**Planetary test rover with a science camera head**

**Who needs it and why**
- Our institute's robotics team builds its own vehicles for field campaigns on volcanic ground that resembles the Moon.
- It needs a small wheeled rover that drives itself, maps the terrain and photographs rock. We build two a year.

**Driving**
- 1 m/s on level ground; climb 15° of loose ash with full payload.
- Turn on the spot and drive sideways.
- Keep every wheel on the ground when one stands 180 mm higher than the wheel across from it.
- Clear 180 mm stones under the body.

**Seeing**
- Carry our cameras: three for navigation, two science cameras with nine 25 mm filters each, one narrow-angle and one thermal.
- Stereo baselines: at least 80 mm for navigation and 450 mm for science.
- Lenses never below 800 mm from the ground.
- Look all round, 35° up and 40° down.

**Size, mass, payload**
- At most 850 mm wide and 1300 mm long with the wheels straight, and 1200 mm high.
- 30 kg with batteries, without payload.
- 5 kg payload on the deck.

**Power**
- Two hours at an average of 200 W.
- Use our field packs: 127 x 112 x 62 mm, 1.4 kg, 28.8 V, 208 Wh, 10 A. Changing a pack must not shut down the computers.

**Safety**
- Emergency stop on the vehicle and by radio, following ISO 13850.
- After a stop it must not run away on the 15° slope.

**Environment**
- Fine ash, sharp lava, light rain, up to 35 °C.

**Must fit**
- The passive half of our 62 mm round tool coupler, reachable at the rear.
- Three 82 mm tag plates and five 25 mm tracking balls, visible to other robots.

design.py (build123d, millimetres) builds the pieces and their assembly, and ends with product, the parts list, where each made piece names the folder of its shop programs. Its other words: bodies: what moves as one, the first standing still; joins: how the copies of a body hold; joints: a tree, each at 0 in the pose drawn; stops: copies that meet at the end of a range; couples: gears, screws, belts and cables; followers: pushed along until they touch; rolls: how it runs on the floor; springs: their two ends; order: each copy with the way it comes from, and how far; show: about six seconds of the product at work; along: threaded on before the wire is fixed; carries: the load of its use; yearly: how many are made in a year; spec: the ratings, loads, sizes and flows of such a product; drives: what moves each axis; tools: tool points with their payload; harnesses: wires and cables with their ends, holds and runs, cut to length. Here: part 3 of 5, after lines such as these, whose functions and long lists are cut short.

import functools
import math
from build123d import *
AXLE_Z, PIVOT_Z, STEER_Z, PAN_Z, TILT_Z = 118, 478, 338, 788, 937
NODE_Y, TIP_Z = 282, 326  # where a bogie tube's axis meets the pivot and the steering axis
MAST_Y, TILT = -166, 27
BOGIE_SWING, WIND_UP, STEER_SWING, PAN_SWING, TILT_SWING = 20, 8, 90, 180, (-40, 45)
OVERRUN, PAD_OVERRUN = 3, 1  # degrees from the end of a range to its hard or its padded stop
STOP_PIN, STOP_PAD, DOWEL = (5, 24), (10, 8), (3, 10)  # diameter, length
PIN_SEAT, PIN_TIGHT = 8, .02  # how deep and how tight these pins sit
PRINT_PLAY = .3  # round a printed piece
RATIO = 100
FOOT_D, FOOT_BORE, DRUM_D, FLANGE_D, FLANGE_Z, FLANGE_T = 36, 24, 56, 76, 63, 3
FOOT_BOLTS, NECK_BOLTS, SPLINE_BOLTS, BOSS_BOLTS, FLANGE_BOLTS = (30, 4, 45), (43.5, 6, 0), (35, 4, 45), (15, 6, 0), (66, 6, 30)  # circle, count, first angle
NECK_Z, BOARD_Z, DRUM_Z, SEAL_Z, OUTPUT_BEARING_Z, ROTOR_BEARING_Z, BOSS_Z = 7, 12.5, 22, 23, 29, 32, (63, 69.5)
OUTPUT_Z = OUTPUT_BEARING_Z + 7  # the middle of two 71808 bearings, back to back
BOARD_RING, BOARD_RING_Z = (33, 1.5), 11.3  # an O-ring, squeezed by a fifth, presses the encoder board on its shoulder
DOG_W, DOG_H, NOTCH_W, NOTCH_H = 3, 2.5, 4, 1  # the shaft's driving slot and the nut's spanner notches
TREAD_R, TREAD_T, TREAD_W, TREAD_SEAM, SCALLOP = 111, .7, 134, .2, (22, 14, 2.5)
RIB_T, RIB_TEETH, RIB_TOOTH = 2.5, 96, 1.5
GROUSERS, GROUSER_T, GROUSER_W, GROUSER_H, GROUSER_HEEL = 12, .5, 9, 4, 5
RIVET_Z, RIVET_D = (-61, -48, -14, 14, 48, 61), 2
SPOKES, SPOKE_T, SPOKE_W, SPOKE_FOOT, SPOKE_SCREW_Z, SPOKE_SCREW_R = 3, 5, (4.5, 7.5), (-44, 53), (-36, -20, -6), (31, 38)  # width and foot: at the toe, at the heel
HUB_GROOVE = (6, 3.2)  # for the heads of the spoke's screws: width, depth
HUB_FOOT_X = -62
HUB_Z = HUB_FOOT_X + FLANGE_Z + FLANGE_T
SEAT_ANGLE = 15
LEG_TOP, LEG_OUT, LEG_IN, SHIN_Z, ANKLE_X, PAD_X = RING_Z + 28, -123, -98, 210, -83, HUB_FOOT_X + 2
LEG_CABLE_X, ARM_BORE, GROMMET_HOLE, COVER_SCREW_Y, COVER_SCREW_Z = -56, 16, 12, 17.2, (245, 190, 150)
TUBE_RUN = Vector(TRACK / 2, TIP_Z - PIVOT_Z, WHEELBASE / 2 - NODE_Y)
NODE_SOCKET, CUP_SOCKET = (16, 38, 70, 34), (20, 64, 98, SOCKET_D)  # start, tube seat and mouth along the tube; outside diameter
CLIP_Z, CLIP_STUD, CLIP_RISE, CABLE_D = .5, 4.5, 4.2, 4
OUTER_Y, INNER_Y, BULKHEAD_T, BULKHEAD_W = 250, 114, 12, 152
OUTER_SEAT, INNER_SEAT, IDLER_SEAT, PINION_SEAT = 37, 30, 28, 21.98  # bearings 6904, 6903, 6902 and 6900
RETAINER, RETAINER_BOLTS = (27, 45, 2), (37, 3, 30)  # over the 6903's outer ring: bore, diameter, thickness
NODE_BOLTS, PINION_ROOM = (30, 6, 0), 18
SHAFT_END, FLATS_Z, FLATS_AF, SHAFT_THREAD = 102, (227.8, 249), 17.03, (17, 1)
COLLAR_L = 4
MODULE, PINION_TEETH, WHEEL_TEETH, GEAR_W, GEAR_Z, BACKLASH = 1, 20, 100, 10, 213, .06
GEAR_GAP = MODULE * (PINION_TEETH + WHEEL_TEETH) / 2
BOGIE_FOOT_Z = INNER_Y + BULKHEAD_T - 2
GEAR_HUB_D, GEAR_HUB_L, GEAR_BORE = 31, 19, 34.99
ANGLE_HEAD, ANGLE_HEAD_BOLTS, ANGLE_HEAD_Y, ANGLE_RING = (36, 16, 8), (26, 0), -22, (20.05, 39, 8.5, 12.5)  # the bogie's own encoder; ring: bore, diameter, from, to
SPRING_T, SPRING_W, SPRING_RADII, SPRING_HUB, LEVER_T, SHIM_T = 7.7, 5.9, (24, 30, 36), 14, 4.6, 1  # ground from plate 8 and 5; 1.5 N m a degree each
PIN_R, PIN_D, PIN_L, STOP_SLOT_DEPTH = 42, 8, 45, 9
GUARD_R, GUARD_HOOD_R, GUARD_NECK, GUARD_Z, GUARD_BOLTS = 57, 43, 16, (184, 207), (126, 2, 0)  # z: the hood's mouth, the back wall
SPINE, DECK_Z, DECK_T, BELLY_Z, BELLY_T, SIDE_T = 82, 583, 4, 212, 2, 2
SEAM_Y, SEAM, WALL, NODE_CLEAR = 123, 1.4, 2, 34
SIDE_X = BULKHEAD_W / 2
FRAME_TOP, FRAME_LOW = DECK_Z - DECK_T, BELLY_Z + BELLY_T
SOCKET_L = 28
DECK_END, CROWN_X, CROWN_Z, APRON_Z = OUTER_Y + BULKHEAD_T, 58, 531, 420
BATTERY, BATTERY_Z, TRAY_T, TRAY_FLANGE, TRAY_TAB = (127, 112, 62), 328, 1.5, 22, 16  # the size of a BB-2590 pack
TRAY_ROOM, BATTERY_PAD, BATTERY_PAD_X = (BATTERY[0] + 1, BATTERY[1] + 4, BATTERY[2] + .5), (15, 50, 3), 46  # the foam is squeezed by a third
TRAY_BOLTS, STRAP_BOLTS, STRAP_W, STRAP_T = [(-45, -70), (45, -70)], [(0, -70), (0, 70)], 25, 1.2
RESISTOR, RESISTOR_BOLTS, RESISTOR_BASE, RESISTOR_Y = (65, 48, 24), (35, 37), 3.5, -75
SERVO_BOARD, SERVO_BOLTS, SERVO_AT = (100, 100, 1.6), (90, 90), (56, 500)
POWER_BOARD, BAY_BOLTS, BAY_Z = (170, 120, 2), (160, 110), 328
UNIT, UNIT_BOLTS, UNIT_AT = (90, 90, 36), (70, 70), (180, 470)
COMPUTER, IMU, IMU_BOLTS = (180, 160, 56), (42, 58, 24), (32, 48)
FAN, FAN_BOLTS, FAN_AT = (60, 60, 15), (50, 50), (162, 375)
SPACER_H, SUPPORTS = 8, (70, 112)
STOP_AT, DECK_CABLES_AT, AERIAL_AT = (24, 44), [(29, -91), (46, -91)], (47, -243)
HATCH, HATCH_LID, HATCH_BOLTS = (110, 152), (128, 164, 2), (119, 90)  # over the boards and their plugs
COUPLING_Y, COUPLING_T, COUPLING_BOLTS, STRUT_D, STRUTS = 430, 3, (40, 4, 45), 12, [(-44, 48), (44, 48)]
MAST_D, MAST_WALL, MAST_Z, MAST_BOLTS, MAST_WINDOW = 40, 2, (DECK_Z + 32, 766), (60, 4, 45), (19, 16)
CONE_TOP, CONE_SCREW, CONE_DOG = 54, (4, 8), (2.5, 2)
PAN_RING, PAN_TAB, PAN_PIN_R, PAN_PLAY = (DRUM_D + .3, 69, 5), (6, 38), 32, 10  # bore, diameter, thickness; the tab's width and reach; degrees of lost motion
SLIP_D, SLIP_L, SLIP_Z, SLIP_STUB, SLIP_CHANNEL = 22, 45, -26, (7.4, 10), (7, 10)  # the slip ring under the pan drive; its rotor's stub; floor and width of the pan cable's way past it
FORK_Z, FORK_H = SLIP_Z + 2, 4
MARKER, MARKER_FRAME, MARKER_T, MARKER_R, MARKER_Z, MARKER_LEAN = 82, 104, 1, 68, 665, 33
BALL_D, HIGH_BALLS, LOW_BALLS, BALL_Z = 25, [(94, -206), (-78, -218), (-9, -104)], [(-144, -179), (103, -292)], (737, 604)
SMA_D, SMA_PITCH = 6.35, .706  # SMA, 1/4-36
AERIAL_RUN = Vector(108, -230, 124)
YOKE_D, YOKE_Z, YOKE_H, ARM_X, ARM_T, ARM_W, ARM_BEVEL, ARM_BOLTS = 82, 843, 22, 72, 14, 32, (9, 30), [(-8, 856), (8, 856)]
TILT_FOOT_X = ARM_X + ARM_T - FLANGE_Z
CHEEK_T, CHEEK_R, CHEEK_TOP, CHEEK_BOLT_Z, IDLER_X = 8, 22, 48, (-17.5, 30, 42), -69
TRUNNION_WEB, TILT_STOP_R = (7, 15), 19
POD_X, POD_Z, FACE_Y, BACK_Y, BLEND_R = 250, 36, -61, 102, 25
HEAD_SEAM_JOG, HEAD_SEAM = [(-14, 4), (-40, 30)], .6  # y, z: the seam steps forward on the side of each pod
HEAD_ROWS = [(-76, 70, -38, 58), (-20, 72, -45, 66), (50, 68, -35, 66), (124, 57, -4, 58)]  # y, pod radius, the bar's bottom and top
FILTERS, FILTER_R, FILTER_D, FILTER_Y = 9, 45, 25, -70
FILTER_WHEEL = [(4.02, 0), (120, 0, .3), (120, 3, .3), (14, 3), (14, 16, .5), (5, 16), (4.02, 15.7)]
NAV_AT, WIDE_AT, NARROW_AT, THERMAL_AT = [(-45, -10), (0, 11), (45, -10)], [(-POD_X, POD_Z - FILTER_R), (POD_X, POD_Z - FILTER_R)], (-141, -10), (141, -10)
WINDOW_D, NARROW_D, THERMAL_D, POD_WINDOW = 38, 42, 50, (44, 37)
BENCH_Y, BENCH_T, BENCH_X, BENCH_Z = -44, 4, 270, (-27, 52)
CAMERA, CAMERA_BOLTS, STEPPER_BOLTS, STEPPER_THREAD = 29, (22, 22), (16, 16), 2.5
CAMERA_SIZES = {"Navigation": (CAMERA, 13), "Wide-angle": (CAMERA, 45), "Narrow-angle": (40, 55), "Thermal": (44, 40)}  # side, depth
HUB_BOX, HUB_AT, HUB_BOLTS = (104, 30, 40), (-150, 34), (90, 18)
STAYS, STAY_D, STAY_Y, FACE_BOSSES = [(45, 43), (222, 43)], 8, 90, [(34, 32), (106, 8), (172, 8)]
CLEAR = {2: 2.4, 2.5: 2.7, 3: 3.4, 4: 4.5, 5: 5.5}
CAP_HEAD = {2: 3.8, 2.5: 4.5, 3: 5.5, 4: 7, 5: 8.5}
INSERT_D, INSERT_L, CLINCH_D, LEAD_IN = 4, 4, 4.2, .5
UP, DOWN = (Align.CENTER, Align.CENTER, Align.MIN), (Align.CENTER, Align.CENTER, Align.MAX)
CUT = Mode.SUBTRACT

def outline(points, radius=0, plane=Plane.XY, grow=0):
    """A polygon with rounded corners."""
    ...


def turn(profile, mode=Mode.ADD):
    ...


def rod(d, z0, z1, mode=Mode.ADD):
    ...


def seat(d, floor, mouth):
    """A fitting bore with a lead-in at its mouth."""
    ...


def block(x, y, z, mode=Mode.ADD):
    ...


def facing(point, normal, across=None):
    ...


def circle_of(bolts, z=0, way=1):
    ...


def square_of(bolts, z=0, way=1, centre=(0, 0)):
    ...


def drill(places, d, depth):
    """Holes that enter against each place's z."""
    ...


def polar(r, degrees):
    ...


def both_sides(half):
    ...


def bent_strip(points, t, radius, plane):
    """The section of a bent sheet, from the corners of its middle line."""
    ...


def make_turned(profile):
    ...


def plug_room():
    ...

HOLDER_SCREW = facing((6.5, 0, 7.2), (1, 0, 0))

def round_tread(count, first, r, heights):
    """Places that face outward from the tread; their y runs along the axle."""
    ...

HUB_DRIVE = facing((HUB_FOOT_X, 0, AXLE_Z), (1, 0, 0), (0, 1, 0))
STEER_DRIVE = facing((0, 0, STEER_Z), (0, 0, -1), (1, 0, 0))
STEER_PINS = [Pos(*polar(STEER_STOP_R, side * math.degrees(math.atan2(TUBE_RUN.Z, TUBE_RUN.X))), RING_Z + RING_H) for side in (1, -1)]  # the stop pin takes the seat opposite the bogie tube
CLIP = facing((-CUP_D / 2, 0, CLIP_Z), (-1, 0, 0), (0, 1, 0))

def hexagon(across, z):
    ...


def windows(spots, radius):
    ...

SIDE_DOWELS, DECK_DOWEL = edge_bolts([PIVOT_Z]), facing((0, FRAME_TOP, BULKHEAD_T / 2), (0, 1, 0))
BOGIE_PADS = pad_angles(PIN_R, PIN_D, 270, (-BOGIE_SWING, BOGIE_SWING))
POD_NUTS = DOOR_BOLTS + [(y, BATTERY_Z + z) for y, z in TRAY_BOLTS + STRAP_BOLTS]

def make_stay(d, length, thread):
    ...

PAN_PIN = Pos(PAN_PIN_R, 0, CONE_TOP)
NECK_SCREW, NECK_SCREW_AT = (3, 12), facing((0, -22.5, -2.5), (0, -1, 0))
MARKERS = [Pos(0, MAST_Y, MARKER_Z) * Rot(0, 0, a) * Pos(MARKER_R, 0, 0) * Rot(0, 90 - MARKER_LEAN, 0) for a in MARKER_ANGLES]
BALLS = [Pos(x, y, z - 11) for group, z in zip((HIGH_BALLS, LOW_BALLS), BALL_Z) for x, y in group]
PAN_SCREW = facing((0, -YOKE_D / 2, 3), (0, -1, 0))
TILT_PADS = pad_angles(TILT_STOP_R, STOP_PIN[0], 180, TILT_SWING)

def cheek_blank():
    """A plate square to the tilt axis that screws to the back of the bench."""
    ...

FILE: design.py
def make_drive_cheek():
    with BuildPart() as cheek:
        cheek_blank()
        rod(FOOT_BORE, 0, CHEEK_T, CUT)
        extrude(plug_room(), CHEEK_T, mode=CUT)
        seat(FOOT_D, CHEEK_T - 2, CHEEK_T)
        drill(circle_of(FOOT_BOLTS, CHEEK_T), CLEAR[3], CHEEK_T)
    return cheek.part


def make_idler_cheek():
    with BuildPart() as cheek:
        cheek_blank()
        rod(IDLER_SEAT - 4, 0, CHEEK_T, CUT)
        seat(IDLER_SEAT, 7, 0)  # seat of a 6902 bearing
        drill([(-TILT_STOP_R, 0, CHEEK_T)], STOP_PIN[0] - PIN_TIGHT, CHEEK_T)
    return cheek.part


def make_optical_bench():
    """y is the bar's height, z points forward."""
    (low, high), x = BENCH_Z, ARM_X + ARM_T / 2
    with BuildPart() as bench:
        extrude(outline(both_sides([(x - 10, low), (x - 10, low + 14), (x + 10, low + 14), (x + 10, low), (162, low), (180, low + 10), (215, low + 10), (234, low), (BENCH_X - 4, low), (BENCH_X, low + 12), (BENCH_X, high)]), 2), BENCH_T)
        for at in (*NAV_AT, *WIDE_AT, NARROW_AT, THERMAL_AT):
            drill([(*at, BENCH_T)], 18, BENCH_T)
            drill(square_of(CAMERA_BOLTS, BENCH_T, 1, at)[:2], CLEAR[2], BENCH_T)
        for side in (1, -1):
            drill([(side * POD_X, POD_Z, BENCH_T)], 15.4, BENCH_T)  # NEMA 8 face
            drill(square_of(STEPPER_BOLTS, BENCH_T, 1, (side * POD_X, POD_Z))[:2], CLEAR[2], BENCH_T)
        drill([Pos(x, z, BENCH_T) for x, z in both_sides(STAYS + FACE_BOSSES) + CHEEK_BOLTS] + square_of(HUB_BOLTS, BENCH_T, 1, HUB_AT)[:2], CLEAR[3], BENCH_T)
    return bench.part


CHEEK_BOLTS = [(x + CHEEK_T / 2, z) for x in (TILT_FOOT_X + 2 - CHEEK_T, IDLER_X) for z in CHEEK_BOLT_Z]
BENCH = Location(Plane.XZ.offset(-BENCH_Y))


def make_filter_wheel():
    with BuildPart() as wheel:
        turn(FILTER_WHEEL)
        drill(circle_of((2 * FILTER_R, FILTERS, 90), 0, -1), FILTER_D - 3, 3)
        drill(circle_of((2 * FILTER_R, FILTERS, 90), 0, -1), FILTER_D + .2, 2)
        drill([(0, -FILTER_R, 3)], 1.8, 3)  # the camera finds the wheel's zero by this hole
        drill([facing((7, 0, 11), (1, 0, 0))], 3, 6)
    return wheel.part


def make_head_stay():
    return make_stay(STAY_D, STAY_Y - BENCH_Y, 3)


def head_section(y, r, low, high, wall):
    with BuildSketch(Plane.XZ.offset(-y)) as section:
        with Locations((POD_X, POD_Z)):
            Circle(r - wall)
        Polygon((-1 - wall, low + wall), (165, low + wall), (POD_X, POD_Z - r + 44 + wall), (POD_X, high - wall), (-1 - wall, high - wall), align=None)
        fillet(section.vertices().filter_by_position(Axis.X, 170, POD_X), BLEND_R + wall)
        fillet(section.vertices().sort_by_distance((165, low, 0))[0], 40 - wall)
    return section.sketch


@functools.cache
def head(wall=0):
    """The left half of the camera bar, or the room inside that wall. The pod stands proud of the bar at both ends."""
    (front, r0, *_), (back, r1, *_) = HEAD_ROWS[0], HEAD_ROWS[-1]
    with BuildPart() as half:
        loft([head_section(*row, wall) for row in HEAD_ROWS])
        for y, way, rim, proud, foot in ((front + .5, -1, r0 - 2, FACE_Y - front - .5, r0 + 9), (back - .5, 1, r1 - 5, back - BACK_Y - .5, r1 + 14)):
            with BuildPart(mode=Mode.PRIVATE) as end:
                turn([(0, -wall), (2 * rim - wall, -wall), (2 * foot - wall, -proud - wall), (600, -proud - wall), (600, 5), (0, 5)])
            add(facing((POD_X, y, POD_Z), (0, way, 0), (0, 0, 1)) * end.part, mode=CUT)
        extrude(outline([(FACE_Y - 1, -31 + 1.5 * wall), (FACE_Y + 14, -46 + 1.5 * wall), (FACE_Y - 1, -50)], plane=Plane.YZ), ARM_X + wall, both=True, mode=CUT)
    return half.part


def head_shell(side):
    """The wall before (-1) or behind (1) the seam, with the slots of the yoke's arm and of the cable."""
    add(head())
    low, high = ((y + side * HEAD_SEAM / 2, z + side * HEAD_SEAM) for y, z in HEAD_SEAM_JOG)
    extrude(outline([(low[0], -100), low, high, (high[0], 200), (side * 200, 200), (side * 200, -100)], 20, Plane.YZ.offset(HEAD_SEAM / 2)), 400, dir=(1, 0, 0), mode=Mode.INTERSECT)
    add(head(WALL), mode=CUT)
    block((ARM_X - 2, ARM_X + ARM_T + 2), (FACE_Y - 1, 74), (-60, -20), CUT)
    block((-1, 8), (-52, 50), (-60, -20), CUT)


@functools.cache
def face_shell():
    front = HEAD_ROWS[0][0] + .5
    with BuildPart() as shell:
        head_shell(-1)
        with Locations(BENCH):
            with Locations(*FACE_BOSSES):
                rod(9, BENCH_T, BENCH_Y - FACE_Y - 1)
                rod(INSERT_D, BENCH_T, BENCH_T + 7, CUT)
            drill([(*at, 20) for at in NAV_AT[1:]], WINDOW_D, 6)
            drill([(*THERMAL_AT, 20)], NARROW_D + PRINT_PLAY, 6)
        for y, grow, depth in ((front - 1, PRINT_PLAY, 2), (front, -4, WALL + 1)):
            with BuildSketch(Plane.XZ.offset(-y)):
                with Locations(WIDE_AT[1]):
                    SlotOverall(POD_WINDOW[0] + grow, POD_WINDOW[1] + grow)
            extrude(amount=-depth, mode=CUT)
    return shell.part


def make_right_face():
    with BuildPart() as shell:
        mirror(face_shell(), Plane.YZ)
    return shell.part


def make_left_face():
    with BuildPart() as shell:
        add(face_shell())
        drill([BENCH * Pos(*THERMAL_AT, 20)], THERMAL_D + PRINT_PLAY, 6)
    return shell.part


@functools.cache
def make_left_hood():
    with BuildPart() as shell:
        head_shell(1)
        for (x, z), back in zip(STAYS, (BACK_Y, HEAD_ROWS[-1][0] - .5)):
            with Locations(facing((x, 0, z), (0, 1, 0))):
                rod(11, STAY_Y, back - 1)
                rod(CLEAR[3], STAY_Y, back, CUT)
                rod(7, STAY_Y + 4, back + 1, CUT)
    return shell.part


def make_right_hood():
    with BuildPart() as shell:
        mirror(make_left_hood(), Plane.YZ)
    return shell.part


def make_pod_window():
    with BuildPart() as window:
        with BuildSketch():
            SlotOverall(*POD_WINDOW)
        extrude(amount=1)
    return window.part


def bezel_profile(d, length):
    return [(d - 5, 0, .3), (d, 0, .5), (d, length, .5), (d - 5, length, .5)]


NARROW_BEZEL, THERMAL_BEZEL = bezel_profile(NARROW_D, 15), bezel_profile(THERMAL_D, 7)


def make_narrow_bezel():
    return make_turned(NARROW_BEZEL)


def make_thermal_bezel():
    return make_turned(THERMAL_BEZEL)


# ================================================================ Boards in the body
def make_board(size, bolts):
    with BuildPart() as board:
        Box(*size, align=UP)
        drill(square_of(bolts, size[2]), 3.2, size[2])
    return board.part


def make_servo_board():
    """Three motor channels; four of them drive the twelve axes."""
    return make_board(SERVO_BOARD, SERVO_BOLTS)


def make_power_board():
    return make_board(POWER_BOARD, BAY_BOLTS)


# ================================================================ Standard parts and bought units
def make_screw(kind, d, length):
    key = {2: 1.5, 2.5: 2, 3: 2.5, 4: 3, 5: 4}[d]
    wide, high = {"Cap": (CAP_HEAD[d], d), "Button": (1.9 * d, .55 * d), "Pan": (2 * d, .8 * d)}[kind]
    crown = {"Cap": [(wide, high, .1 * d)], "Button": [(wide, .15 * high), (.82 * wide, .6 * high), (.45 * wide, high)], "Pan": [(wide, .45 * high), (.6 * wide, high)]}[kind]
    with BuildPart() as screw:
        turn([(0, -length), (d, -length, .12 * d), (d, 0), (wide, 0), *crown, (0, high)])
        with BuildSketch(Plane.XY.offset(high)):
            if kind == "Pan":
                Rectangle(2, .5)
                Rectangle(.5, 2)
            else:
                RegularPolygon((key if kind == "Cap" else key - .5) / 2, 6, major_radius=False)
        extrude(amount=-.55 * high, mode=CUT)
    return screw.part


def make_race(bore, middle, d, width, ring, balls=0):
    """One ring of a ball bearing; balls is how far the ball row reaches into the outer ring's groove."""
    face, part = (bore, middle) if ring == "inner" else (d, middle + .1)
    row = [(part, width - 1.5), (part + 2 * balls, width / 2), (part, 1.5)] * bool(balls)
    return make_turned([(part, 0), (face, 0, .3), (face, width, .3), (part, width), *row])


def make_rivet():
    grip = TREAD_T + GROUSER_T
    return make_turned([(0, 1.2), (2.4, .8), (3.5, 0), (RIVET_D, 0), (RIVET_D, -grip), (3.5, -grip), (2.4, -grip - .8), (0, -grip - 1.2)])


def make_pin(d, length):
    return make_turned([(0, 0), (d, 0, d / 10), (d, length, d / 10), (0, length)])


def make_set_screw(d, length, dog=None):
    tip = [(dog[0], -length, .3), (dog[0], dog[1] - length), (d, dog[1] - length, .3)] if dog else [(d, -length, .13 * d)]
    with BuildPart() as screw:
        turn([(0, -length), *tip, (d, 0), (0, 0)])
        extrude(hexagon(d / 2, 0), -.4 * length, mode=CUT)
    return screw.part


def make_door_screw():
    """Its thread is screwed through the door's insert, and its waist then stays there."""
    with BuildPart() as screw:
        turn([(0, -22), (3, -22, .4), (3, -16), (2.2, -15.5), (2.2, 0), (10, 0, .4), (10, 6, .6), (0, 6)])
        drill(circle_of((10.6, 12, 0), 6), 1.6, 6)
    return screw.part


def make_o_ring(bore, cord):
    with BuildPart() as ring:
        Torus((bore + cord) / 2, cord / 2)
    return ring.part


def make_battery_pad():
    with BuildPart() as pad:
        Box(*BATTERY_PAD, align=DOWN)
    return pad.part

def make_battery_strap():
    (_, high, deep), t, end = BATTERY, STRAP_T / 2, STRAP_BOLTS[1][1] + 8
    floor, lip = -TRAY_ROOM[1] / 2 - TRAY_T - t, TRAY_ROOM[2] + TRAY_T + t
    line = [(end, t), (high / 2 + t, t), (high / 2 + t, deep + t), (floor + 32, deep + t), (floor + 20, lip), (floor, lip), (floor, TRAY_T + t), (-end, TRAY_T + t)]
    with BuildPart() as strap:
        extrude(bent_strip(line, STRAP_T, .5, Plane.YZ), STRAP_W / 2, both=True)
        extrude(Pos(0, 0, deep + t) * windows([(0, 12, STRAP_W + 8, 50)], 6), 9)
        drill([(*at, 5) for at in STRAP_BOLTS], 3.2, 5)
    return strap.part


def make_brake_resistor():
    long, wide, high = RESISTOR
    with BuildPart() as resistor:
        Box(long, wide, RESISTOR_BASE, align=UP)
        Box(long, 26, high, align=UP)
        with GridLocations(0, 6, 1, 4):
            block((-long, long), (-1.5, 1.5), (high - 3, high), CUT)
        drill(square_of(RESISTOR_BOLTS, RESISTOR_BASE), CLEAR[4], RESISTOR_BASE)
    return resistor.part


def make_bush(bore, hole=GROMMET_HOLE):
    return make_turned([(bore, 2), (hole + 4, 2, .5), (hole + 4, 0), (hole + .6, 0), (hole + .6, -4, .7), (bore, -4)])


def make_cable_clip():
    with BuildPart() as clip:
        turn([(0, -CLIP_STUD), (3, -CLIP_STUD, .4), (3, 0), (7, 0), (7, 1.5, .5), (0, 1.5)])
        with BuildSketch(Plane.YZ):
            with Locations((0, CLIP_RISE)):
                Circle(CABLE_D / 2 + 1.2)
                Circle(CABLE_D / 2, mode=CUT)
        extrude(amount=2, both=True)
    return clip.part


def make_locknut():
    with BuildPart() as nut:
        turn([(17, 0), (28, 0, 1), (28, 5, 2), (17, 5)])
        with PolarLocations(14, 4):
            Box(4, 4, 12, mode=CUT)
    return nut.part


def make_panel_nut(d, across, high):
    with BuildPart() as nut:
        with BuildSketch():
            RegularPolygon(across / 2, 6, major_radius=False)
            Circle(d / 2, mode=CUT)
        extrude(amount=-high)
    return nut.part


def on_end(plug, size, side, y, z):
    return plug, facing((side * size[0] / 2, y, z), (side, 0, 0), (0, 1, 0))


def on_top(plug, x, y, z):
    return plug, Pos(x, y, z)


# The sockets of the bought units: width, height and depth of each kind, and where they sit
SOCKETS = {"RJ45": (11.8, 6.6, 13), "USB-A": (13, 5.6, 12), "SMA": (6.4, 6.4, 4), "XT30": (10.5, 5.5, 6), "JST GH 4": (6.5, 4.5, 3), "JST GH 6": (9, 4.5, 3), "JST PH 4": (10, 4.8, 4.5),
           "JST XH 2": (7.6, 6, 5), "JST XH 4": (12.6, 6, 5), "Micro-Fit 2x1": (7.2, 4.2, 6)}
AERIAL_PORT, COMPUTER_FEET = ("SMA", facing((0, UNIT[1] / 2, 20), (0, 1, 0), (1, 0, 0))), 6
COMPUTER_TOP = COMPUTER[2] + COMPUTER_FEET
PORTS = {
    "Battery": {"power": on_end("XT30", BATTERY, 1, 0, 22)},
    "Main computer": {"power": on_top("Micro-Fit 2x1", -71, -25, COMPUTER_TOP), "net": on_top("RJ45", -52, 45, COMPUTER_TOP), "service": on_top("USB-A", -72, 32, COMPUTER_TOP),
                      "inertial": on_top("USB-A", 50, -20, COMPUTER_TOP)},
    "Inertial unit": {"data": on_top("JST GH 4", 8, 15, IMU[2])},
    "Stop receiver": {"power": on_end("JST PH 4", UNIT, 1, -36, 18), "aerial": AERIAL_PORT},
    "Realtime computer": {"power": on_end("JST XH 4", UNIT, -1, -36, 18), "net": on_end("RJ45", UNIT, -1, 0, 20), "front": on_end("JST GH 6", UNIT, -1, 35, 12), "rear": on_end("JST GH 6", UNIT, -1, 20, 12)},
    "Angle head": {"data": ("JST GH 6", facing((0, -ANGLE_HEAD[1] / 2, 4), (0, -1, 0), (1, 0, 0)))},
    "Stereo processor": {"power": on_end("JST XH 2", UNIT, 1, -36, 18), "net": on_end("RJ45", UNIT, 1, 34, 20)},
    "Network radio": {"power": on_end("JST XH 2", UNIT, -1, -36, 12), "aerial": AERIAL_PORT, **{k: on_end("RJ45", UNIT, -1, 17 * k - 34, 26) for k in range(5)}},
    "Camera hub": {"net": on_top("RJ45", -40, -5, HUB_BOX[2]), "power": on_top("JST XH 2", -24, -8, HUB_BOX[2]), **{k: on_top("JST GH 4", 11 * k - 44, 9, HUB_BOX[2]) for k in range(9)}},
    "Navigation camera": {"data": on_end("JST GH 4", [CAMERA], 1, 0, 8)},
    **{f"{kind} camera": {"data": on_top("JST GH 4", 0, 0, depth)} for kind, (_, depth) in CAMERA_SIZES.items() if kind != "Navigation"},
}


def make_case(size, bolts, thread, name=None, feet=0, fins=0, depth=8):
    """A boxed unit that stands on z = 0, with tapped holes in its base, and its sockets."""
    with BuildPart() as case:
        extrude(outline(both_sides([(size[0] / 2, -size[1] / 2), (size[0] / 2, size[1] / 2)]), 2, Plane.XY.offset(feet)), size[2])
        chamfer(case.edges().group_by(Axis.Z)[-1], 1)
        if feet:
            with Locations(*square_of(bolts)):
                rod(12, 0, feet)
        if fins:
            with GridLocations(10, 0, fins, 1):
                block((-3, 3), (-size[1], size[1]), (feet + size[2] - 8, feet + size[2]), CUT)
        if bolts:
            drill(square_of(bolts, 0, -1), thread, depth)
        for plug, place in PORTS.get(name, {}).values():
            with Locations(place):
                Box(*SOCKETS[plug], align=DOWN, mode=CUT)
    return case.part


def make_camera(kind):
    side, depth = CAMERA_SIZES[kind]
    with BuildPart() as camera:
        add(make_case((side, side, depth), CAMERA_BOLTS, 2, f"{kind} camera"))
        rod(12, 0, 6, CUT)  # S-mount, M12 x 0.5
    return camera.part


def make_lens(d, length):
    return make_turned([(0, -5), (12, -5), (12, 0), (16, 0), (16, 7), (d, 7), (d, length, .5), (d - 4, length), (.6 * d, length - 3), (.3 * d, length - 2), (0, length - 1.8)])


def make_stepper_case():
    with BuildPart() as case:
        add(make_case((20, 20, 30), STEPPER_BOLTS, 2, depth=STEPPER_THREAD))
        rod(15, -1.5, 0)
        rod(4.06, -1.5, 26, CUT)
    return case.part


def make_stepper_shaft():
    with BuildPart() as shaft:
        rod(4, -24, 26)
        block((1.5, 3), (-2, 2), (-24, -8), CUT)
    return shaft.part


def make_slip_ring_stator():
    bore, floor = SLIP_STUB[0] + .06, SLIP_Z - SLIP_L + 5
    return make_turned([(0, SLIP_Z - SLIP_L), (SLIP_D, SLIP_Z - SLIP_L, 1), (SLIP_D, SLIP_Z, .5), (bore, SLIP_Z), (bore, floor), (0, floor)])


def make_slip_ring_rotor():
    with BuildPart() as rotor:
        rod(SLIP_STUB[0], SLIP_Z - SLIP_L + 5, SLIP_Z + SLIP_STUB[1])
        block((-4.8, 4.8), (.2 - DOG_W / 2, DOG_W / 2 - .2), (FORK_Z - 1, FORK_Z + FORK_H - 1))
    return rotor.part


def make_fan():
    with BuildPart() as fan:
        extrude(windows([(0, 0, *FAN[:2])], 4), FAN[2])
        rod(FAN[0] - 3, 0, FAN[2], CUT)
        rod(26, 0, FAN[2] - 1)
        with PolarLocations(20, 7):
            with Locations(Pos(0, 0, 7) * Rot(40, 0, 0)):
                Box(17.4, 12, 1)
        drill(square_of(FAN_BOLTS, FAN[2]), CLEAR[3], FAN[2])
    return fan.part


def make_panel_socket(plug, d):
    wide, high, deep = SOCKETS[plug]
    with BuildPart() as socket:
        turn([(0, -SOCKET_L), (d, -SOCKET_L), (d, 0), (d + 6, 0), (d + 6, 3, .5), (0, 3)])
        with Locations(Pos(0, 0, 3), facing((0, 0, -SOCKET_L), (0, 0, -1), (1, 0, 0))):
            Box(wide, high, deep, align=DOWN, mode=CUT)
            if plug == "RJ45":
                block((-3, 3), (0, high), (-deep, 0), CUT)  # the latch's way
    return socket.part


def make_tracking_ball():
    with BuildPart() as ball:
        with Locations((0, 0, 11)):
            Sphere(BALL_D / 2)
        split(bisect_by=Plane.XY)
        rod(3, -INSERT_L, 1)
    return ball.part


def make_blade_antenna():
    knuckle = Plane((0, 0, 19), AERIAL_RUN.cross(Vector(0, 0, 1)), AERIAL_RUN)
    with BuildPart() as antenna:
        turn([(0, 9), (SMA_D, 9), (SMA_D, 2), (12, 2), (12, 16), (0, 16)])
        with Locations((0, 0, 19)):
            Sphere(8)
        for along, thick, wide in ((0, 10, 12), (80, 12, 18), (AERIAL_RUN.length, 7, 20)):
            with BuildSketch(knuckle.offset(along)):
                RectangleRounded(thick, wide, 3)
        loft(ruled=True)
    return antenna.part


# ================================================================ Where each copy sits, and the order in which it goes on
PLACES, BODIES, JOINS, SCREWS = {}, {"rear bogie": []}, [], {}
JOINTS, COUPLES, FOLLOWERS, DRIVES, STOPS, SPRINGS, HARNESSES, MODULES, NAMED = [], [], [], [], [], [], [], {}, {}


def spot(place, *point):
    return [round(v, 3) for v in (place * Pos(*point or (0, 0, 0))).position]


def way(place, *direction):
    return [round(v, 6) for v in (place * Pos(*direction)).position - place.position]


def copy_of(piece, place, body):
    PLACES.setdefault(piece, []).append(place)
    BODIES.setdefault(body, []).append(name := f"{piece}-{len(PLACES[piece])}")
    return name


def join(kind, other, *copies):
    JOINS.extend([copy, other, kind] for copy in copies)


def hinge(name, on, moves, place, axis, swing=None, **more):
    JOINTS.append({"name": name, "type": "hinge", "on": on, "moves": moves, "at": spot(place), "axis": list(axis), **({"range": list(swing)} if swing else {}), **more})


def end_stops(joint, swing, overrun, pin, others):
    STOPS.extend({"joint": joint, "at": end + side * overrun, "between": [pin, other]} for end, side, other in zip(swing, (-1, 1), others))


class Stage:
    """A sub-assembly. A piece comes from `come` along its own z, or from that vector in its own frame."""

    def __init__(self, name, body):
        self.name, self.body, self.steps = name, body, []

    def step(self, names, place, come):
        come = Vector(come) if isinstance(come, tuple) else Vector(0, 0, come)
        self.steps.append({"put": names, **({"from": way(place, *come.normalized()), "travel": round(come.length, 1)} if self.steps else {})})

    def put(self, piece, place, come=30, body=None):
        self.step([name := copy_of(piece, place, body or self.body)], place, come)
        return name

    def many(self, piece, places, come=30, body=None):
        names, sets = [copy_of(piece, p, body or self.body) for p in places], {}
        for name, place in zip(names, places):
            sets.setdefault(tuple(way(place, *(come if isinstance(come, tuple) else (0, 0, 1)))), (place, []))[1].append(name)
        for place, alike in sets.values():
            self.step(alike, place, come)
        return names

    def screws(self, kind, d, length, frame, places, body=None):
        SCREWS[piece := f"{kind} screw M{d}x{length}"] = kind, d, length
        return self.many(piece, [frame * p for p in places], length + 2, body)

    def pins(self, piece, seat, places, depth=PIN_SEAT, body=None):
        join("press", seat, *(names := self.many(piece, [p * Pos(0, 0, -depth) for p in places], depth + 2, body)))
        return names

    def pads(self, seat, frame, r, angles, come):
        join("glue", seat, *(names := self.many("Stop pad", [frame * Pos(*polar(r, a)) for a in angles], come)))
        return names

    def bearing(self, size, place, come, inner, outer):
        self.step(rings := [copy_of(f"Bearing {size} {ring}", place, body) for ring, body in (("inner", inner), ("outer", outer))], place, come)
        return rings

    def lowered(self, drop, outward):
        """What was put last comes in from the side, and then drops into its place."""
        self.steps[-1] = {"put": self.steps[-1]["put"], "path": [[0, 0, drop], outward]}

    def fit(self, stage, place=Location(), come=30):
        first = not self.steps
        self.steps.append({"group": stage.name, "steps": stage.steps})
        self.step(["@" + stage.name], place, come)
        if first:
            self.steps[-1] = {"put": ["@" + stage.name]}


def drive_module(name, at, fixed, output, axis, follows=None, ratio=-RATIO, turned=0, **rating):
    """Motor, strain-wave gear, bearings and encoder of one axis; the drum stands turned against the foot."""
    rotor, out = f"{name} rotor", at * Rot(0, 0, turned)
    stage, spin, gland, sense = Stage(f"{name} drive", fixed), Stage(f"{name} rotor set", rotor), Stage(f"{name} seal", output), Stage(f"{name} magnet", output)
    carrier, stator = stage.put("Drive carrier", at), stage.put("Stator", at, -25)
    join("glue", carrier, stator)
    shaft, magnets = spin.put("Rotor shaft", at), spin.put("Rotor", at, -12)
    join("glue", shaft, magnets)
    stage.fit(spin, at, -45)
    for k in range(2):
        inner, _ = stage.bearing(6801, at * Pos(0, 0, ROTOR_BEARING_Z + 5 * k), 25, rotor, fixed)
        join("press", shaft, inner)
    nut = gland.put("Seal nut", at)
    join("press", nut, gland.put("Lip seal", at * Pos(0, 0, SEAL_Z), -6))
    stage.fit(gland, at, 32)
    for k in range(2):
        inner, _ = stage.bearing(71808, at * Pos(0, 0, OUTPUT_BEARING_Z + 7 * k), 25, fixed, output)
        join("press", carrier, inner)
    stage.put("Bearing nut", at, 14)
    join("glue", carrier, stage.put("Rotor keeper", at, 14))
    stage.put("Circular spline", at, 12)
    stage.screws("Cap", 2.5, 14, at, circle_of(SPLINE_BOLTS, 51.5))
    cam, cup = stage.put("Wave generator", at, 14, rotor), stage.put("Flexspline", out, 12, output)
    join("glue", shaft, cam)
    stage.put("Sense tube", out, 66, output)
    drum = stage.put("Drive drum", out, 52, output)
    stage.screws("Cap", 2.5, 10, out, circle_of(BOSS_BOLTS, 73.5), output)
    board = stage.put("Encoder board", at * Pos(0, 0, BOARD_Z), -12)
    join("solder", board, stator)
    join("glue", sense.put("Pan magnet holder" if name == "pan" else "Magnet holder", at), sense.put("Output magnet ring", at, 5))
    stage.fit(sense, at, -10)
    stage.put("Magnet screw", at * HOLDER_SCREW, 4, output)
    stage.put("Board ring", at * Pos(0, 0, (BOARD_RING_Z + BOARD_Z) / 2), -40)
    foot = stage.put("Drive foot", at, -40)
    stage.screws("Cap", 2, 8, at, circle_of(NECK_BOLTS, NECK_Z, -1))
    hinge(rotor, fixed, rotor, at * Pos(0, 0, ROTOR_BEARING_Z + 5), axis)
    COUPLES.append({"follows": rotor, "drive": follows or name, "ratio": ratio, "between": [cam, cup], "unit": True})
    DRIVES.append({"joint": name, "by": [stator, magnets], "rated": 5, "peak": 6.8, "speed": 60, "brake": False, **rating})
    MODULES[name] = {"board": board, "foot": foot}
    join("press", drum, stage.put("Loom guide", at, 8, output) if name == "pan" else stage.put("Dust plug", at * Pos(0, 0, 73.5), 8, output))
    return stage


def wheel_unit(corner, leg):
    name, at = f"{corner} wheel", leg * HUB_DRIVE * Pos(0, 0, -HUB_FOOT_X)
    stage, tyre = Stage(name, name), Stage(f"{corner} tyre", name)
    tread, rib = tyre.put("Tread", at), tyre.put("Tread rib", at * Pos(0, 0, -RIB_T / 2), 75)
    join("weld", tread, rib)  # TIG tacks between the grousers
    grousers = tyre.many("Grouser", [at * p for p in round_tread(GROUSERS, 0, TREAD_R, [0])], (0, 140, 0))
    for k, rivet in enumerate(tyre.many("Rivet", [at * p for p in round_tread(GROUSERS, 0, TREAD_R + GROUSER_T, RIVET_Z)], 5)):
        for sheet in (tread, grousers[k // len(RIVET_Z)]):
            join("stake", sheet, rivet)
    stage.put("Hub ring", at * Pos(0, 0, HUB_Z))
    stage.many("Spoke", [at * p * Rot(90, 0, 0) for p in circle_of((0, SPOKES, SEAT_ANGLE))], (0, 10, 0))
    stage.screws("Cap", 3, 10, at, [p for r in SPOKE_SCREW_R for p in circle_of((2 * r, SPOKES, SEAT_ANGLE), HUB_Z + HUB_GROOVE[1], -1)])
    stage.fit(tyre, at, 125)
    stage.screws("Pan", 2, 6, at, round_tread(SPOKES, SEAT_ANGLE, TREAD_R, SPOKE_SCREW_Z))
    hinge(name, f"{corner} leg", name, leg * HUB_DRIVE * Pos(0, 0, OUTPUT_Z), (1, 0, 0))
    stage.fit(drive_module(name, leg * HUB_DRIVE, f"{corner} leg", name, (1, 0, 0), speed=535), at, -85)
    stage.screws("Cap", 3, 10, leg * HUB_DRIVE, circle_of(FLANGE_BOLTS, FLANGE_Z, -1))
    NAMED[name] = rib
    return stage


def leg_unit(corner, at, bogie):
    name, steer = f"{corner} leg", f"{corner} steering"
    stage = Stage(name, name)
    leg = stage.put("Leg", at)
    hinge(steer, bogie, name, at * STEER_DRIVE * Pos(0, 0, OUTPUT_Z), (0, 0, 1), (-STEER_SWING, STEER_SWING))
    NAMED[name], NAMED[f"{corner} grommet"] = leg, stage.put("Cable bush", at * Pos(LEG_CABLE_X, 0, LEG_TOP), 10)
    join("press", leg, NAMED[f"{corner} grommet"])
    cup = corner_frames(corner)[1]
    x, y, _ = way(at.inverse() * cup, 1, 0, 0)
    pin, = stage.pins("Stop pin", leg, [at * STEER_PINS[y > 0]])
    end_stops(steer, (-STEER_SWING, STEER_SWING), OVERRUN, pin, [NAMED[f"{corner} cup"]] * 2)
    stage.fit(drive_module(steer, cup * Rot(180, 0, 0), bogie, name, (0, 0, 1), turned=math.degrees(math.atan2(y, x))), at, -70)
    stage.screws("Cap", 3, 10, at * STEER_DRIVE, circle_of(FLANGE_BOLTS, FLANGE_Z + FLANGE_T))
    stage.fit(wheel_unit(corner, at), at, (110, 0, 0))
    stage.screws("Cap", 3, 12, at * HUB_DRIVE, circle_of(FOOT_BOLTS, -5, -1))
    return stage


ENDS = {"front": Pos(0, 0, PIVOT_Z) * Rot(90, 0, 0), "rear": Pos(0, 0, PIVOT_Z) * Rot(0, 0, 180) * Rot(90, 0, 0)}
CORNERS = {"front left": ("front", 1), "front right": ("front", -1), "rear left": ("rear", -1), "rear right": ("rear", 1)}


def corner_frames(corner):
    """The leg, the steering cup, and the tube's sockets at the node and at the cup."""
    end, side = CORNERS[corner]
    node, run = Vector(spot(ENDS[end], 0, 0, NODE_Y)), Vector(way(ENDS[end], side * TUBE_RUN.X, TUBE_RUN.Y, TUBE_RUN.Z))
    tip, along = node + run, run.normalized()

    def across(direction):
        return Vector(direction) - along * along.dot(Vector(direction))

    return (Pos(tip.X, tip.Y, 0) * Rot(0, 0, 180 * (tip.X < 0)), facing((tip.X, tip.Y, STEER_Z), (0, 0, 1), (-run.X, -run.Y, 0)),
            facing(node, along, across(way(ENDS[end], 0, 0, 1))), facing(tip, -along, across((0, 0, 1))))


def bogie_unit(end):
    """A bogie with its pivot, series-elastic drive and both bulkheads."""
    at, bogie, wheel, pinion_body = ENDS[end], f"{end} bogie", f"{end} gear", f"{end} pinion"
    axis, plates = way(at, 0, 0, 1), at * Pos(0, -PIVOT_Z, 0)
    stage, gear_set, inner = Stage(f"{end} end", bogie), Stage(f"{end} gear set", wheel), Stage(f"{end} inner bulkhead", "body")
    node, corners_here = stage.put("Node", at * Pos(0, 0, DECK_END)), [c for c in CORNERS if c.startswith(end)]
    sockets = [stage.put("Node socket", corner_frames(c)[2], 20) for c in corners_here]
    join("weld", node, *sockets)  # TIG
    for corner, socket in zip(corners_here, sockets):
        _, cup_at, node_end, cup_end = corner_frames(corner)
        tube, tip = stage.put("Bogie tube", node_end * Pos(0, 0, NODE_SOCKET[1]), 40), Stage(f"{corner} cup", bogie)
        cup, stub = tip.put("Steering cup", cup_at), tip.put("Cup socket", cup_end, 20)
        join("weld", cup, stub)
        NAMED[f"{corner} cup"] = cup
        stage.fit(tip, node_end, 40)
        join("glue", tube, socket, stub)
        NAMED[f"{corner} clip"], NAMED[f"{corner} gland"] = stage.put("Cable clip", cup_at * CLIP, 5), stage.put("Cable gland", cup_end, (12, 0, 0))
        join("glue", stub, NAMED[f"{corner} gland"])
    shaft = stage.put("Pivot shaft", at, 220)
    stage.screws("Cap", 4, 12, at, circle_of(NODE_BOLTS, 278))
    outer = Stage(f"{end} outer bulkhead", "body")
    NAMED[f"{end} outer bulkhead"] = plate = outer.put("Outer bulkhead", plates * Pos(0, 0, OUTER_Y))
    outer.pins("Dowel", plate, [plates * Pos(0, 0, OUTER_Y) * p for p in SIDE_DOWELS])
    pads = outer.pads(plate, at * Pos(0, 0, OUTER_Y + STOP_SLOT_DEPTH - STOP_PAD[1]), PIN_R, BOGIE_PADS, -12)
    join("press", plate, outer.bearing(6900, at * Pos(0, GEAR_GAP, OUTER_Y), -10, pinion_body, "body")[1])
    join("press", shaft, outer.bearing(6904, at * Pos(0, 0, OUTER_Y + 3), 12, bogie, "body")[0])
    stage.fit(outer, at, -165)
    if end == "rear":
        stage.many("Coupling strut", [at * Pos(*p, DECK_END) for p in STRUTS], 10, "body")
        stage.screws("Cap", 5, 20, at, [facing((*p, OUTER_Y), (0, 0, -1)) for p in STRUTS], "body")
    stage.put("Pivot washer", at * Pos(0, 0, FLATS_Z[1]), -155)
    lever = stage.put("Stop lever", at * Pos(0, 0, FLATS_Z[1] - LEVER_T), -150)
    springs, levels = [], [FLATS_Z[1] - LEVER_T - k * (SHIM_T + SPRING_T) + SPRING_T / 2 for k in (1, 2)]
    for z, side in zip(levels, (1, -1)):
        stage.put("Spring shim", at * Pos(0, 0, z + SPRING_T / 2), -150)
        springs.append(stage.put("Bogie spring", at * Pos(0, 0, z) * Rot(0, 90 - 90 * side, 0) * Pos(0, 0, -SPRING_T / 2), -150 * side))
    join("press", shaft, lever, *springs)
    stage.put("Pivot collar", at * Pos(0, 0, GEAR_Z + GEAR_W), -135)
    gear, pin = gear_set.put("Bogie gear", at * Pos(0, 0, GEAR_Z)), gear_set.put("Spring pin", at * Pos(0, -PIN_R, GEAR_Z), 15)
    near = gear_set.bearing(6003, at * Pos(0, 0, GEAR_Z), 14, bogie, wheel)[1]
    gear_set.put("Gear spacer", at * Pos(0, 0, GEAR_Z), -22, bogie)
    join("press", gear, pin, near)
    gear_set.bearing(6803, at * Pos(0, 0, GEAR_Z - GEAR_HUB_L), -8, bogie, wheel)
    stage.fit(gear_set, at, -150)
    stage.put("Gear guard", at, -150, "body")
    stage.screws("Cap", 3, 10, at, circle_of(GUARD_BOLTS, OUTER_Y - 4, -1), "body")
    face = at * Pos(0, 0, INNER_Y + BULKHEAD_T)
    join("glue", stage.put("Pivot sleeve", at, -120), stage.put("Angle ring", face, -40))
    plate = inner.put("Inner bulkhead", plates * Pos(0, 0, INNER_Y))
    inner.pins("Dowel", plate, [plates * Pos(0, 0, INNER_Y) * p for p in (*SIDE_DOWELS, DECK_DOWEL)])
    inner.bearing(6903, at * Pos(0, 0, INNER_Y), -10, bogie, "body")
    inner.put("Bearing retainer", at * Pos(0, 0, INNER_Y - RETAINER[2]), -10)
    inner.screws("Button", 3, 8, at, circle_of(RETAINER_BOLTS, INNER_Y - RETAINER[2], -1))
    inner.put("Angle head", face * Pos(0, ANGLE_HEAD_Y), 10)
    inner.screws("Cap", 3, 16, face, square_of(ANGLE_HEAD_BOLTS, -BULKHEAD_T, -1, (0, ANGLE_HEAD_Y))[:2])
    motor = at * Pos(0, GEAR_GAP, BOGIE_FOOT_Z)
    for name, links, swing in ((f"{end} spring", (wheel, bogie), WIND_UP), (bogie, ("body", wheel), BOGIE_SWING)):
        hinge(name, *(links if end == "front" else links[::-1]), at * Pos(0, 0, GEAR_Z + 5), (0, -1, 0), (-swing, swing))
    hinge(pinion_body, "body", pinion_body, motor * Pos(0, 0, OUTPUT_Z), axis)
    drive = drive_module(bogie, motor, "body", pinion_body, axis, follows=pinion_body, rated=24, peak=32, speed=30)
    output = Stage(pinion_body, pinion_body)
    hub, pinion = output.put("Pinion hub", motor), output.put("Bogie pinion", motor, 15)
    join("press", hub, pinion)
    drive.fit(output, motor, 15)
    drive.screws("Cap", 3, 8, motor, circle_of(FLANGE_BOLTS, FLANGE_Z, -1), pinion_body)
    inner.fit(drive, at, 10)
    inner.screws("Cap", 3, 16, motor, circle_of(FOOT_BOLTS, 2 - BULKHEAD_T, -1))
    stage.fit(inner, at, -130)
    stage.put("Pivot collar", at * Pos(0, 0, INNER_Y) * Rot(180, 0, 0), 15)
    stage.put("Locknut", at * Pos(0, 0, INNER_Y - COLLAR_L - 5), -10)
    COUPLES.append({"follows": pinion_body, "drive": bogie, "ratio": -WHEEL_TEETH / PINION_TEETH, "between": [pinion, gear]})
    STOPS.extend({"joint": f"{end} spring", "at": angle, "between": [lever, pin]} for angle in (-WIND_UP, WIND_UP))
    end_stops(bogie, (-BOGIE_SWING, BOGIE_SWING), PAD_OVERRUN, pin, pads)
    SPRINGS.extend({"copy": s, "from": [bogie, spot(at, 0, SPRING_HUB, z)], "to": [wheel, spot(at, 0, -PIN_R, z)]} for s, z in zip(springs, levels))
    NAMED[f"{end} node"] = node
    return stage


SIDES = {"left": Location(Plane.YZ.offset(SIDE_X)), "right": Rot(0, 0, 180) * Location(Plane.YZ.offset(SIDE_X))}
INBOARD = Pos(0, 0, -SPACER_H) * Rot(0, 180, 0)


def side_unit(side, units):
    """A side plate with its boards, computers and fan."""
    at, stage = SIDES[side], Stage(f"{side} side", "body")
    plate = stage.put("Side plate", at)
    fan_at = (FAN_AT[0] * (-1 if side == "left" else 1), FAN_AT[1])
    boards = [("Servo board", SERVO_BOLTS, (end * SERVO_AT[0], SERVO_AT[1])) for end in (-1, 1)] + [("Power board", BAY_BOLTS, (0, BAY_Z))] * (side == "left")
    nuts = square_of(FAN_BOLTS, 0, -1, fan_at)[:2] + [facing(p, (0, 0, -1)) for p in POD_NUTS]
    join("press", plate, *stage.many("Clinch nut", [at * p for p in nuts], 5))
    join("press", plate, *stage.many("Standoff", [at * p for _, bolts, centre in boards for p in square_of(bolts, SIDE_T, -1, centre)], -12))
    if side == "left":
        join("glue", plate, *stage.many("Board support", [at * p for p in square_of(SUPPORTS, 0, -1, (0, BAY_Z))], 10))
    for piece, bolts, centre in boards:
        stage.put(piece, at * Pos(*centre) * INBOARD, 20)
        stage.screws("Button", 3, 6, at * Pos(*centre) * INBOARD, square_of(bolts, (POWER_BOARD if piece == "Power board" else SERVO_BOARD)[2]))
    if side == "right":
        stage.put("Main computer", at * Pos(0, BAY_Z) * Rot(0, 180, 0), 20)
        stage.screws("Button", 3, 8, at, square_of(BAY_BOLTS, SIDE_T, 1, (0, BAY_Z)))
    for end, piece in zip((-1, 1), units):
        stage.put(piece, at * Pos(end * UNIT_AT[0], UNIT_AT[1], SIDE_T), 20)
        stage.screws("Button", 3, 8, at, square_of(UNIT_BOLTS, 0, -1, (end * UNIT_AT[0], UNIT_AT[1])))
    stage.put("Fan", at * Pos(*fan_at, SIDE_T), 20)
    stage.screws("Cap", 3, 20, at, square_of(FAN_BOLTS, SIDE_T + FAN[2], 1, fan_at)[:2])
    return stage


DECK, MAST, HEAD = Pos(0, 0, DECK_Z), Pos(0, MAST_Y, 0), Pos(0, MAST_Y, TILT_Z) * Rot(TILT, 0, 0)


def deck_unit():
    stage = Stage("deck", "body")
    stage.put("Deck", Pos(0, 0, FRAME_TOP))
    foot = stage.put("Mast foot", DECK * MAST, 10)
    stage.screws("Button", 5, 12, MAST, circle_of(MAST_BOLTS, FRAME_TOP, -1))
    join("glue", foot, stage.put("Mast tube", MAST * Pos(0, 0, MAST_Z[0]), 40))
    join("press", "Deck-1", *(stage.put(piece, DECK * Pos(*at), 10) for piece, at in zip(("Loom bush", "Cable bush"), DECK_CABLES_AT)))
    stage.put("Antenna jack", DECK * Pos(*AERIAL_AT), -15)
    stage.put("Antenna jack nut", DECK * Pos(*AERIAL_AT, 2), 10)
    for spin in (Location(), Rot(0, 0, 180)):
        join("glue", "Deck-1", stage.put("Left gutter", spin, -10), stage.put("Right gutter", spin, -10))
    join("glue", "Deck-1", *stage.many("Deck seal", [DECK, DECK * Rot(0, 0, 180)], (10, 0, 0)))
    return stage


def hatch_unit():
    stage = Stage("hatch", "body")
    stage.put("Deck hatch", DECK)
    stage.put("Stop button", DECK * Pos(*STOP_AT, HATCH_LID[2]), 45)
    stage.put("Panel nut M22", DECK * Pos(*STOP_AT), -40)
    return stage


def with_inserts(name, piece, at, places, body="body"):
    stage = Stage(name, body)
    shell = stage.put(piece, at)
    join("press", shell, *stage.many("Insert", [at * p for p in places], 6))  # knurled and set hot
    return stage


def marker_unit():
    stage = with_inserts("markers", "Marker stand", Location(), BALLS)
    join("glue", "Marker stand-1", *stage.many("Marker plate", [p * Pos(0, 0, -MARKER_T) for p in MARKERS], 5))
    return stage


def pan_tilt_unit():
    pan, tilt = MAST * Pos(0, 0, PAN_Z), MAST * Pos(0, 0, TILT_Z)
    left, right, in_head = Location(Plane.YZ), Rot(0, 0, 180) * Location(Plane.YZ), HEAD * Location(Plane.YZ)
    hinge("pan", "body", "yoke", pan * Pos(0, 0, OUTPUT_Z), (0, 0, 1), (-PAN_SWING, PAN_SWING))
    hinge("tilt", "yoke", "head", tilt, (1, 0, 0), [end - TILT for end in TILT_SWING])
    stage = Stage("pan-tilt unit", "yoke")
    stage.fit(drive_module("pan", pan * Rot(0, 0, 90), "body", "yoke", (0, 0, 1), turned=-90))
    stage.put("Yoke hub", MAST * Pos(0, 0, YOKE_Z), 25)
    stage.screws("Cap", 3, 10, pan, circle_of(FLANGE_BOLTS, FLANGE_Z, -1))
    cone = Stage("mast cone", "body")
    pin, = cone.pins("Dowel", cone.put("Mast cone", pan), [pan * PAN_PIN], DOWEL[1] - PAN_RING[2])
    ring = cone.put("Pan stop ring", pan * Pos(0, 0, CONE_TOP), 8, "pan stop ring")
    stage.fit(cone, pan, -82)
    stage.screws("Cap", 3, 12, pan, circle_of(FOOT_BOLTS, -5, -1), "body")
    slip = Stage("slip ring", "body")
    holder = slip.put("Slip ring holder", pan)
    slip.step(capsule := [copy_of("Slip ring stator", pan, "body"), copy_of("Slip ring rotor", pan * Rot(0, 0, 90), "yoke")], pan, -40)
    join("glue", holder, capsule[0])
    stage.fit(slip, pan, -50)
    stage.put("Neck set screw", pan * NECK_SCREW_AT, 16, "body")
    finger, = stage.screws("Button", 3, 6, MAST * Pos(0, 0, YOKE_Z), [PAN_SCREW])
    hinge("pan stop", "body", "pan stop ring", pan * Pos(0, 0, CONE_TOP + PAN_RING[2] / 2), (0, 0, 1), (-PAN_PLAY, PAN_PLAY))
    end_stops("pan stop", (-PAN_PLAY, PAN_PLAY), 0, pin, [ring] * 2)
    FOLLOWERS.append({"joint": "pan stop", "between": [ring, finger], "pushed": True})
    motor = in_head * Pos(0, 0, TILT_FOOT_X)
    arm = drive_module("tilt", motor, "head", "yoke", (1, 0, 0), ratio=RATIO, turned=-TILT)
    arm.put("Yoke arm", tilt * left * Pos(0, 0, ARM_X), -70, "yoke")
    arm.screws("Cap", 3, 10, tilt * left, circle_of(FLANGE_BOLTS, ARM_X + ARM_T + FLANGE_T), "yoke")
    arm.put("Drive cheek", motor * Pos(0, 0, 2 - CHEEK_T), -10)
    arm.screws("Cap", 3, 12, motor, circle_of(FOOT_BOLTS, 2 - CHEEK_T, -1))
    idler, cheek = Stage("idler arm", "yoke"), Stage("idler cheek", "head")
    idler.put("Yoke arm", tilt * right * Pos(0, 0, ARM_X))
    trunnion = idler.put("Trunnion", tilt * left * Pos(0, 0, -ARM_X - ARM_T - FLANGE_T), -30)
    idler.screws("Cap", 3, 10, tilt * right, circle_of(FLANGE_BOLTS, ARM_X + ARM_T + FLANGE_T))
    pads = idler.pads(trunnion, PLACES["Trunnion"][0] * Pos(0, 0, TRUNNION_WEB[0]), TILT_STOP_R, TILT_PADS, 12)
    pin, = cheek.pins("Stop pin", cheek.put("Idler cheek", in_head * Pos(0, 0, IDLER_X)), [in_head * facing((-TILT_STOP_R, 0, IDLER_X), (0, 0, -1))])
    end_stops("tilt", [end - TILT for end in TILT_SWING], PAD_OVERRUN, pin, pads)
    join("press", trunnion, cheek.bearing(6902, in_head * Pos(0, 0, IDLER_X), -10, "yoke", "head")[0])
    idler.fit(cheek, left, 12)
    for unit, side in ((arm, left), (idler, right)):
        stage.fit(unit, side, 60)
        stage.screws("Cap", 4, 12, MAST * side, [Pos(y, z, ARM_X + 4) for y, z in ARM_BOLTS])
    return stage


CAMERAS = [*(("Navigation", at) for at in NAV_AT), *(("Wide-angle", at) for at in WIDE_AT), ("Narrow-angle", NARROW_AT), ("Thermal", THERMAL_AT)]
BEHIND = Rot(0, 0, 90) * Rot(180, 0, 0)


def bench_unit():
    at, stage = HEAD * BENCH, Stage("bench", "head")
    stage.put("Optical bench", at)
    for kind, centre in CAMERAS:
        stage.put(f"{kind} camera", at * Pos(*centre) * BEHIND, 10)
    stage.screws("Cap", 2, 8, at, [p for _, centre in CAMERAS for p in square_of(CAMERA_BOLTS, BENCH_T, 1, centre)[:2]])
    for kind, centre in CAMERAS:
        stage.put(f"{kind} lens", at * Pos(*centre), 15)
    stage.put("Camera hub", at * Pos(*HUB_AT) * Rot(0, 180, 0), 10)
    stage.screws("Button", 3, 8, at, square_of(HUB_BOLTS, BENCH_T, 1, HUB_AT)[:2])
    stage.many("Head stay", [at * Pos(*p) * BEHIND for p in both_sides(STAYS)], 10)
    stage.screws("Button", 3, 10, at, [Pos(*p, BENCH_T) for p in both_sides(STAYS)])
    for side, x in (("left", POD_X), ("right", -POD_X)):
        name, axle = f"{side} filter wheel", at * Pos(x, POD_Z) * BEHIND
        motor = [copy_of("Filter motor", axle, "head"), copy_of("Filter motor shaft", axle * Rot(0, 0, 90), name)]
        stage.step(motor, axle, 30)
        stage.screws("Cap", 2, 6, at, square_of(STEPPER_BOLTS, BENCH_T, 1, (x, POD_Z))[:2])
        disc, face = Stage(name, name), axle * Rot(0, 0, 90) * Pos(0, 0, FILTER_Y - BENCH_Y)
        wheel = disc.put("Filter wheel", face)
        join("glue", wheel, *disc.many("Filter", [face * p for p in circle_of((2 * FILTER_R, FILTERS, 90))], -5))
        stage.fit(disc, at, 20)
        stage.put("Set screw", face * facing((6.5, 0, 11), (1, 0, 0)), 8, name)
        hinge(name, "head", name, axle, way(at, 0, 0, 1))
        DRIVES.append({"joint": name, "by": motor, "rated": .016, "peak": .02, "speed": 90, "brake": False})
    return stage
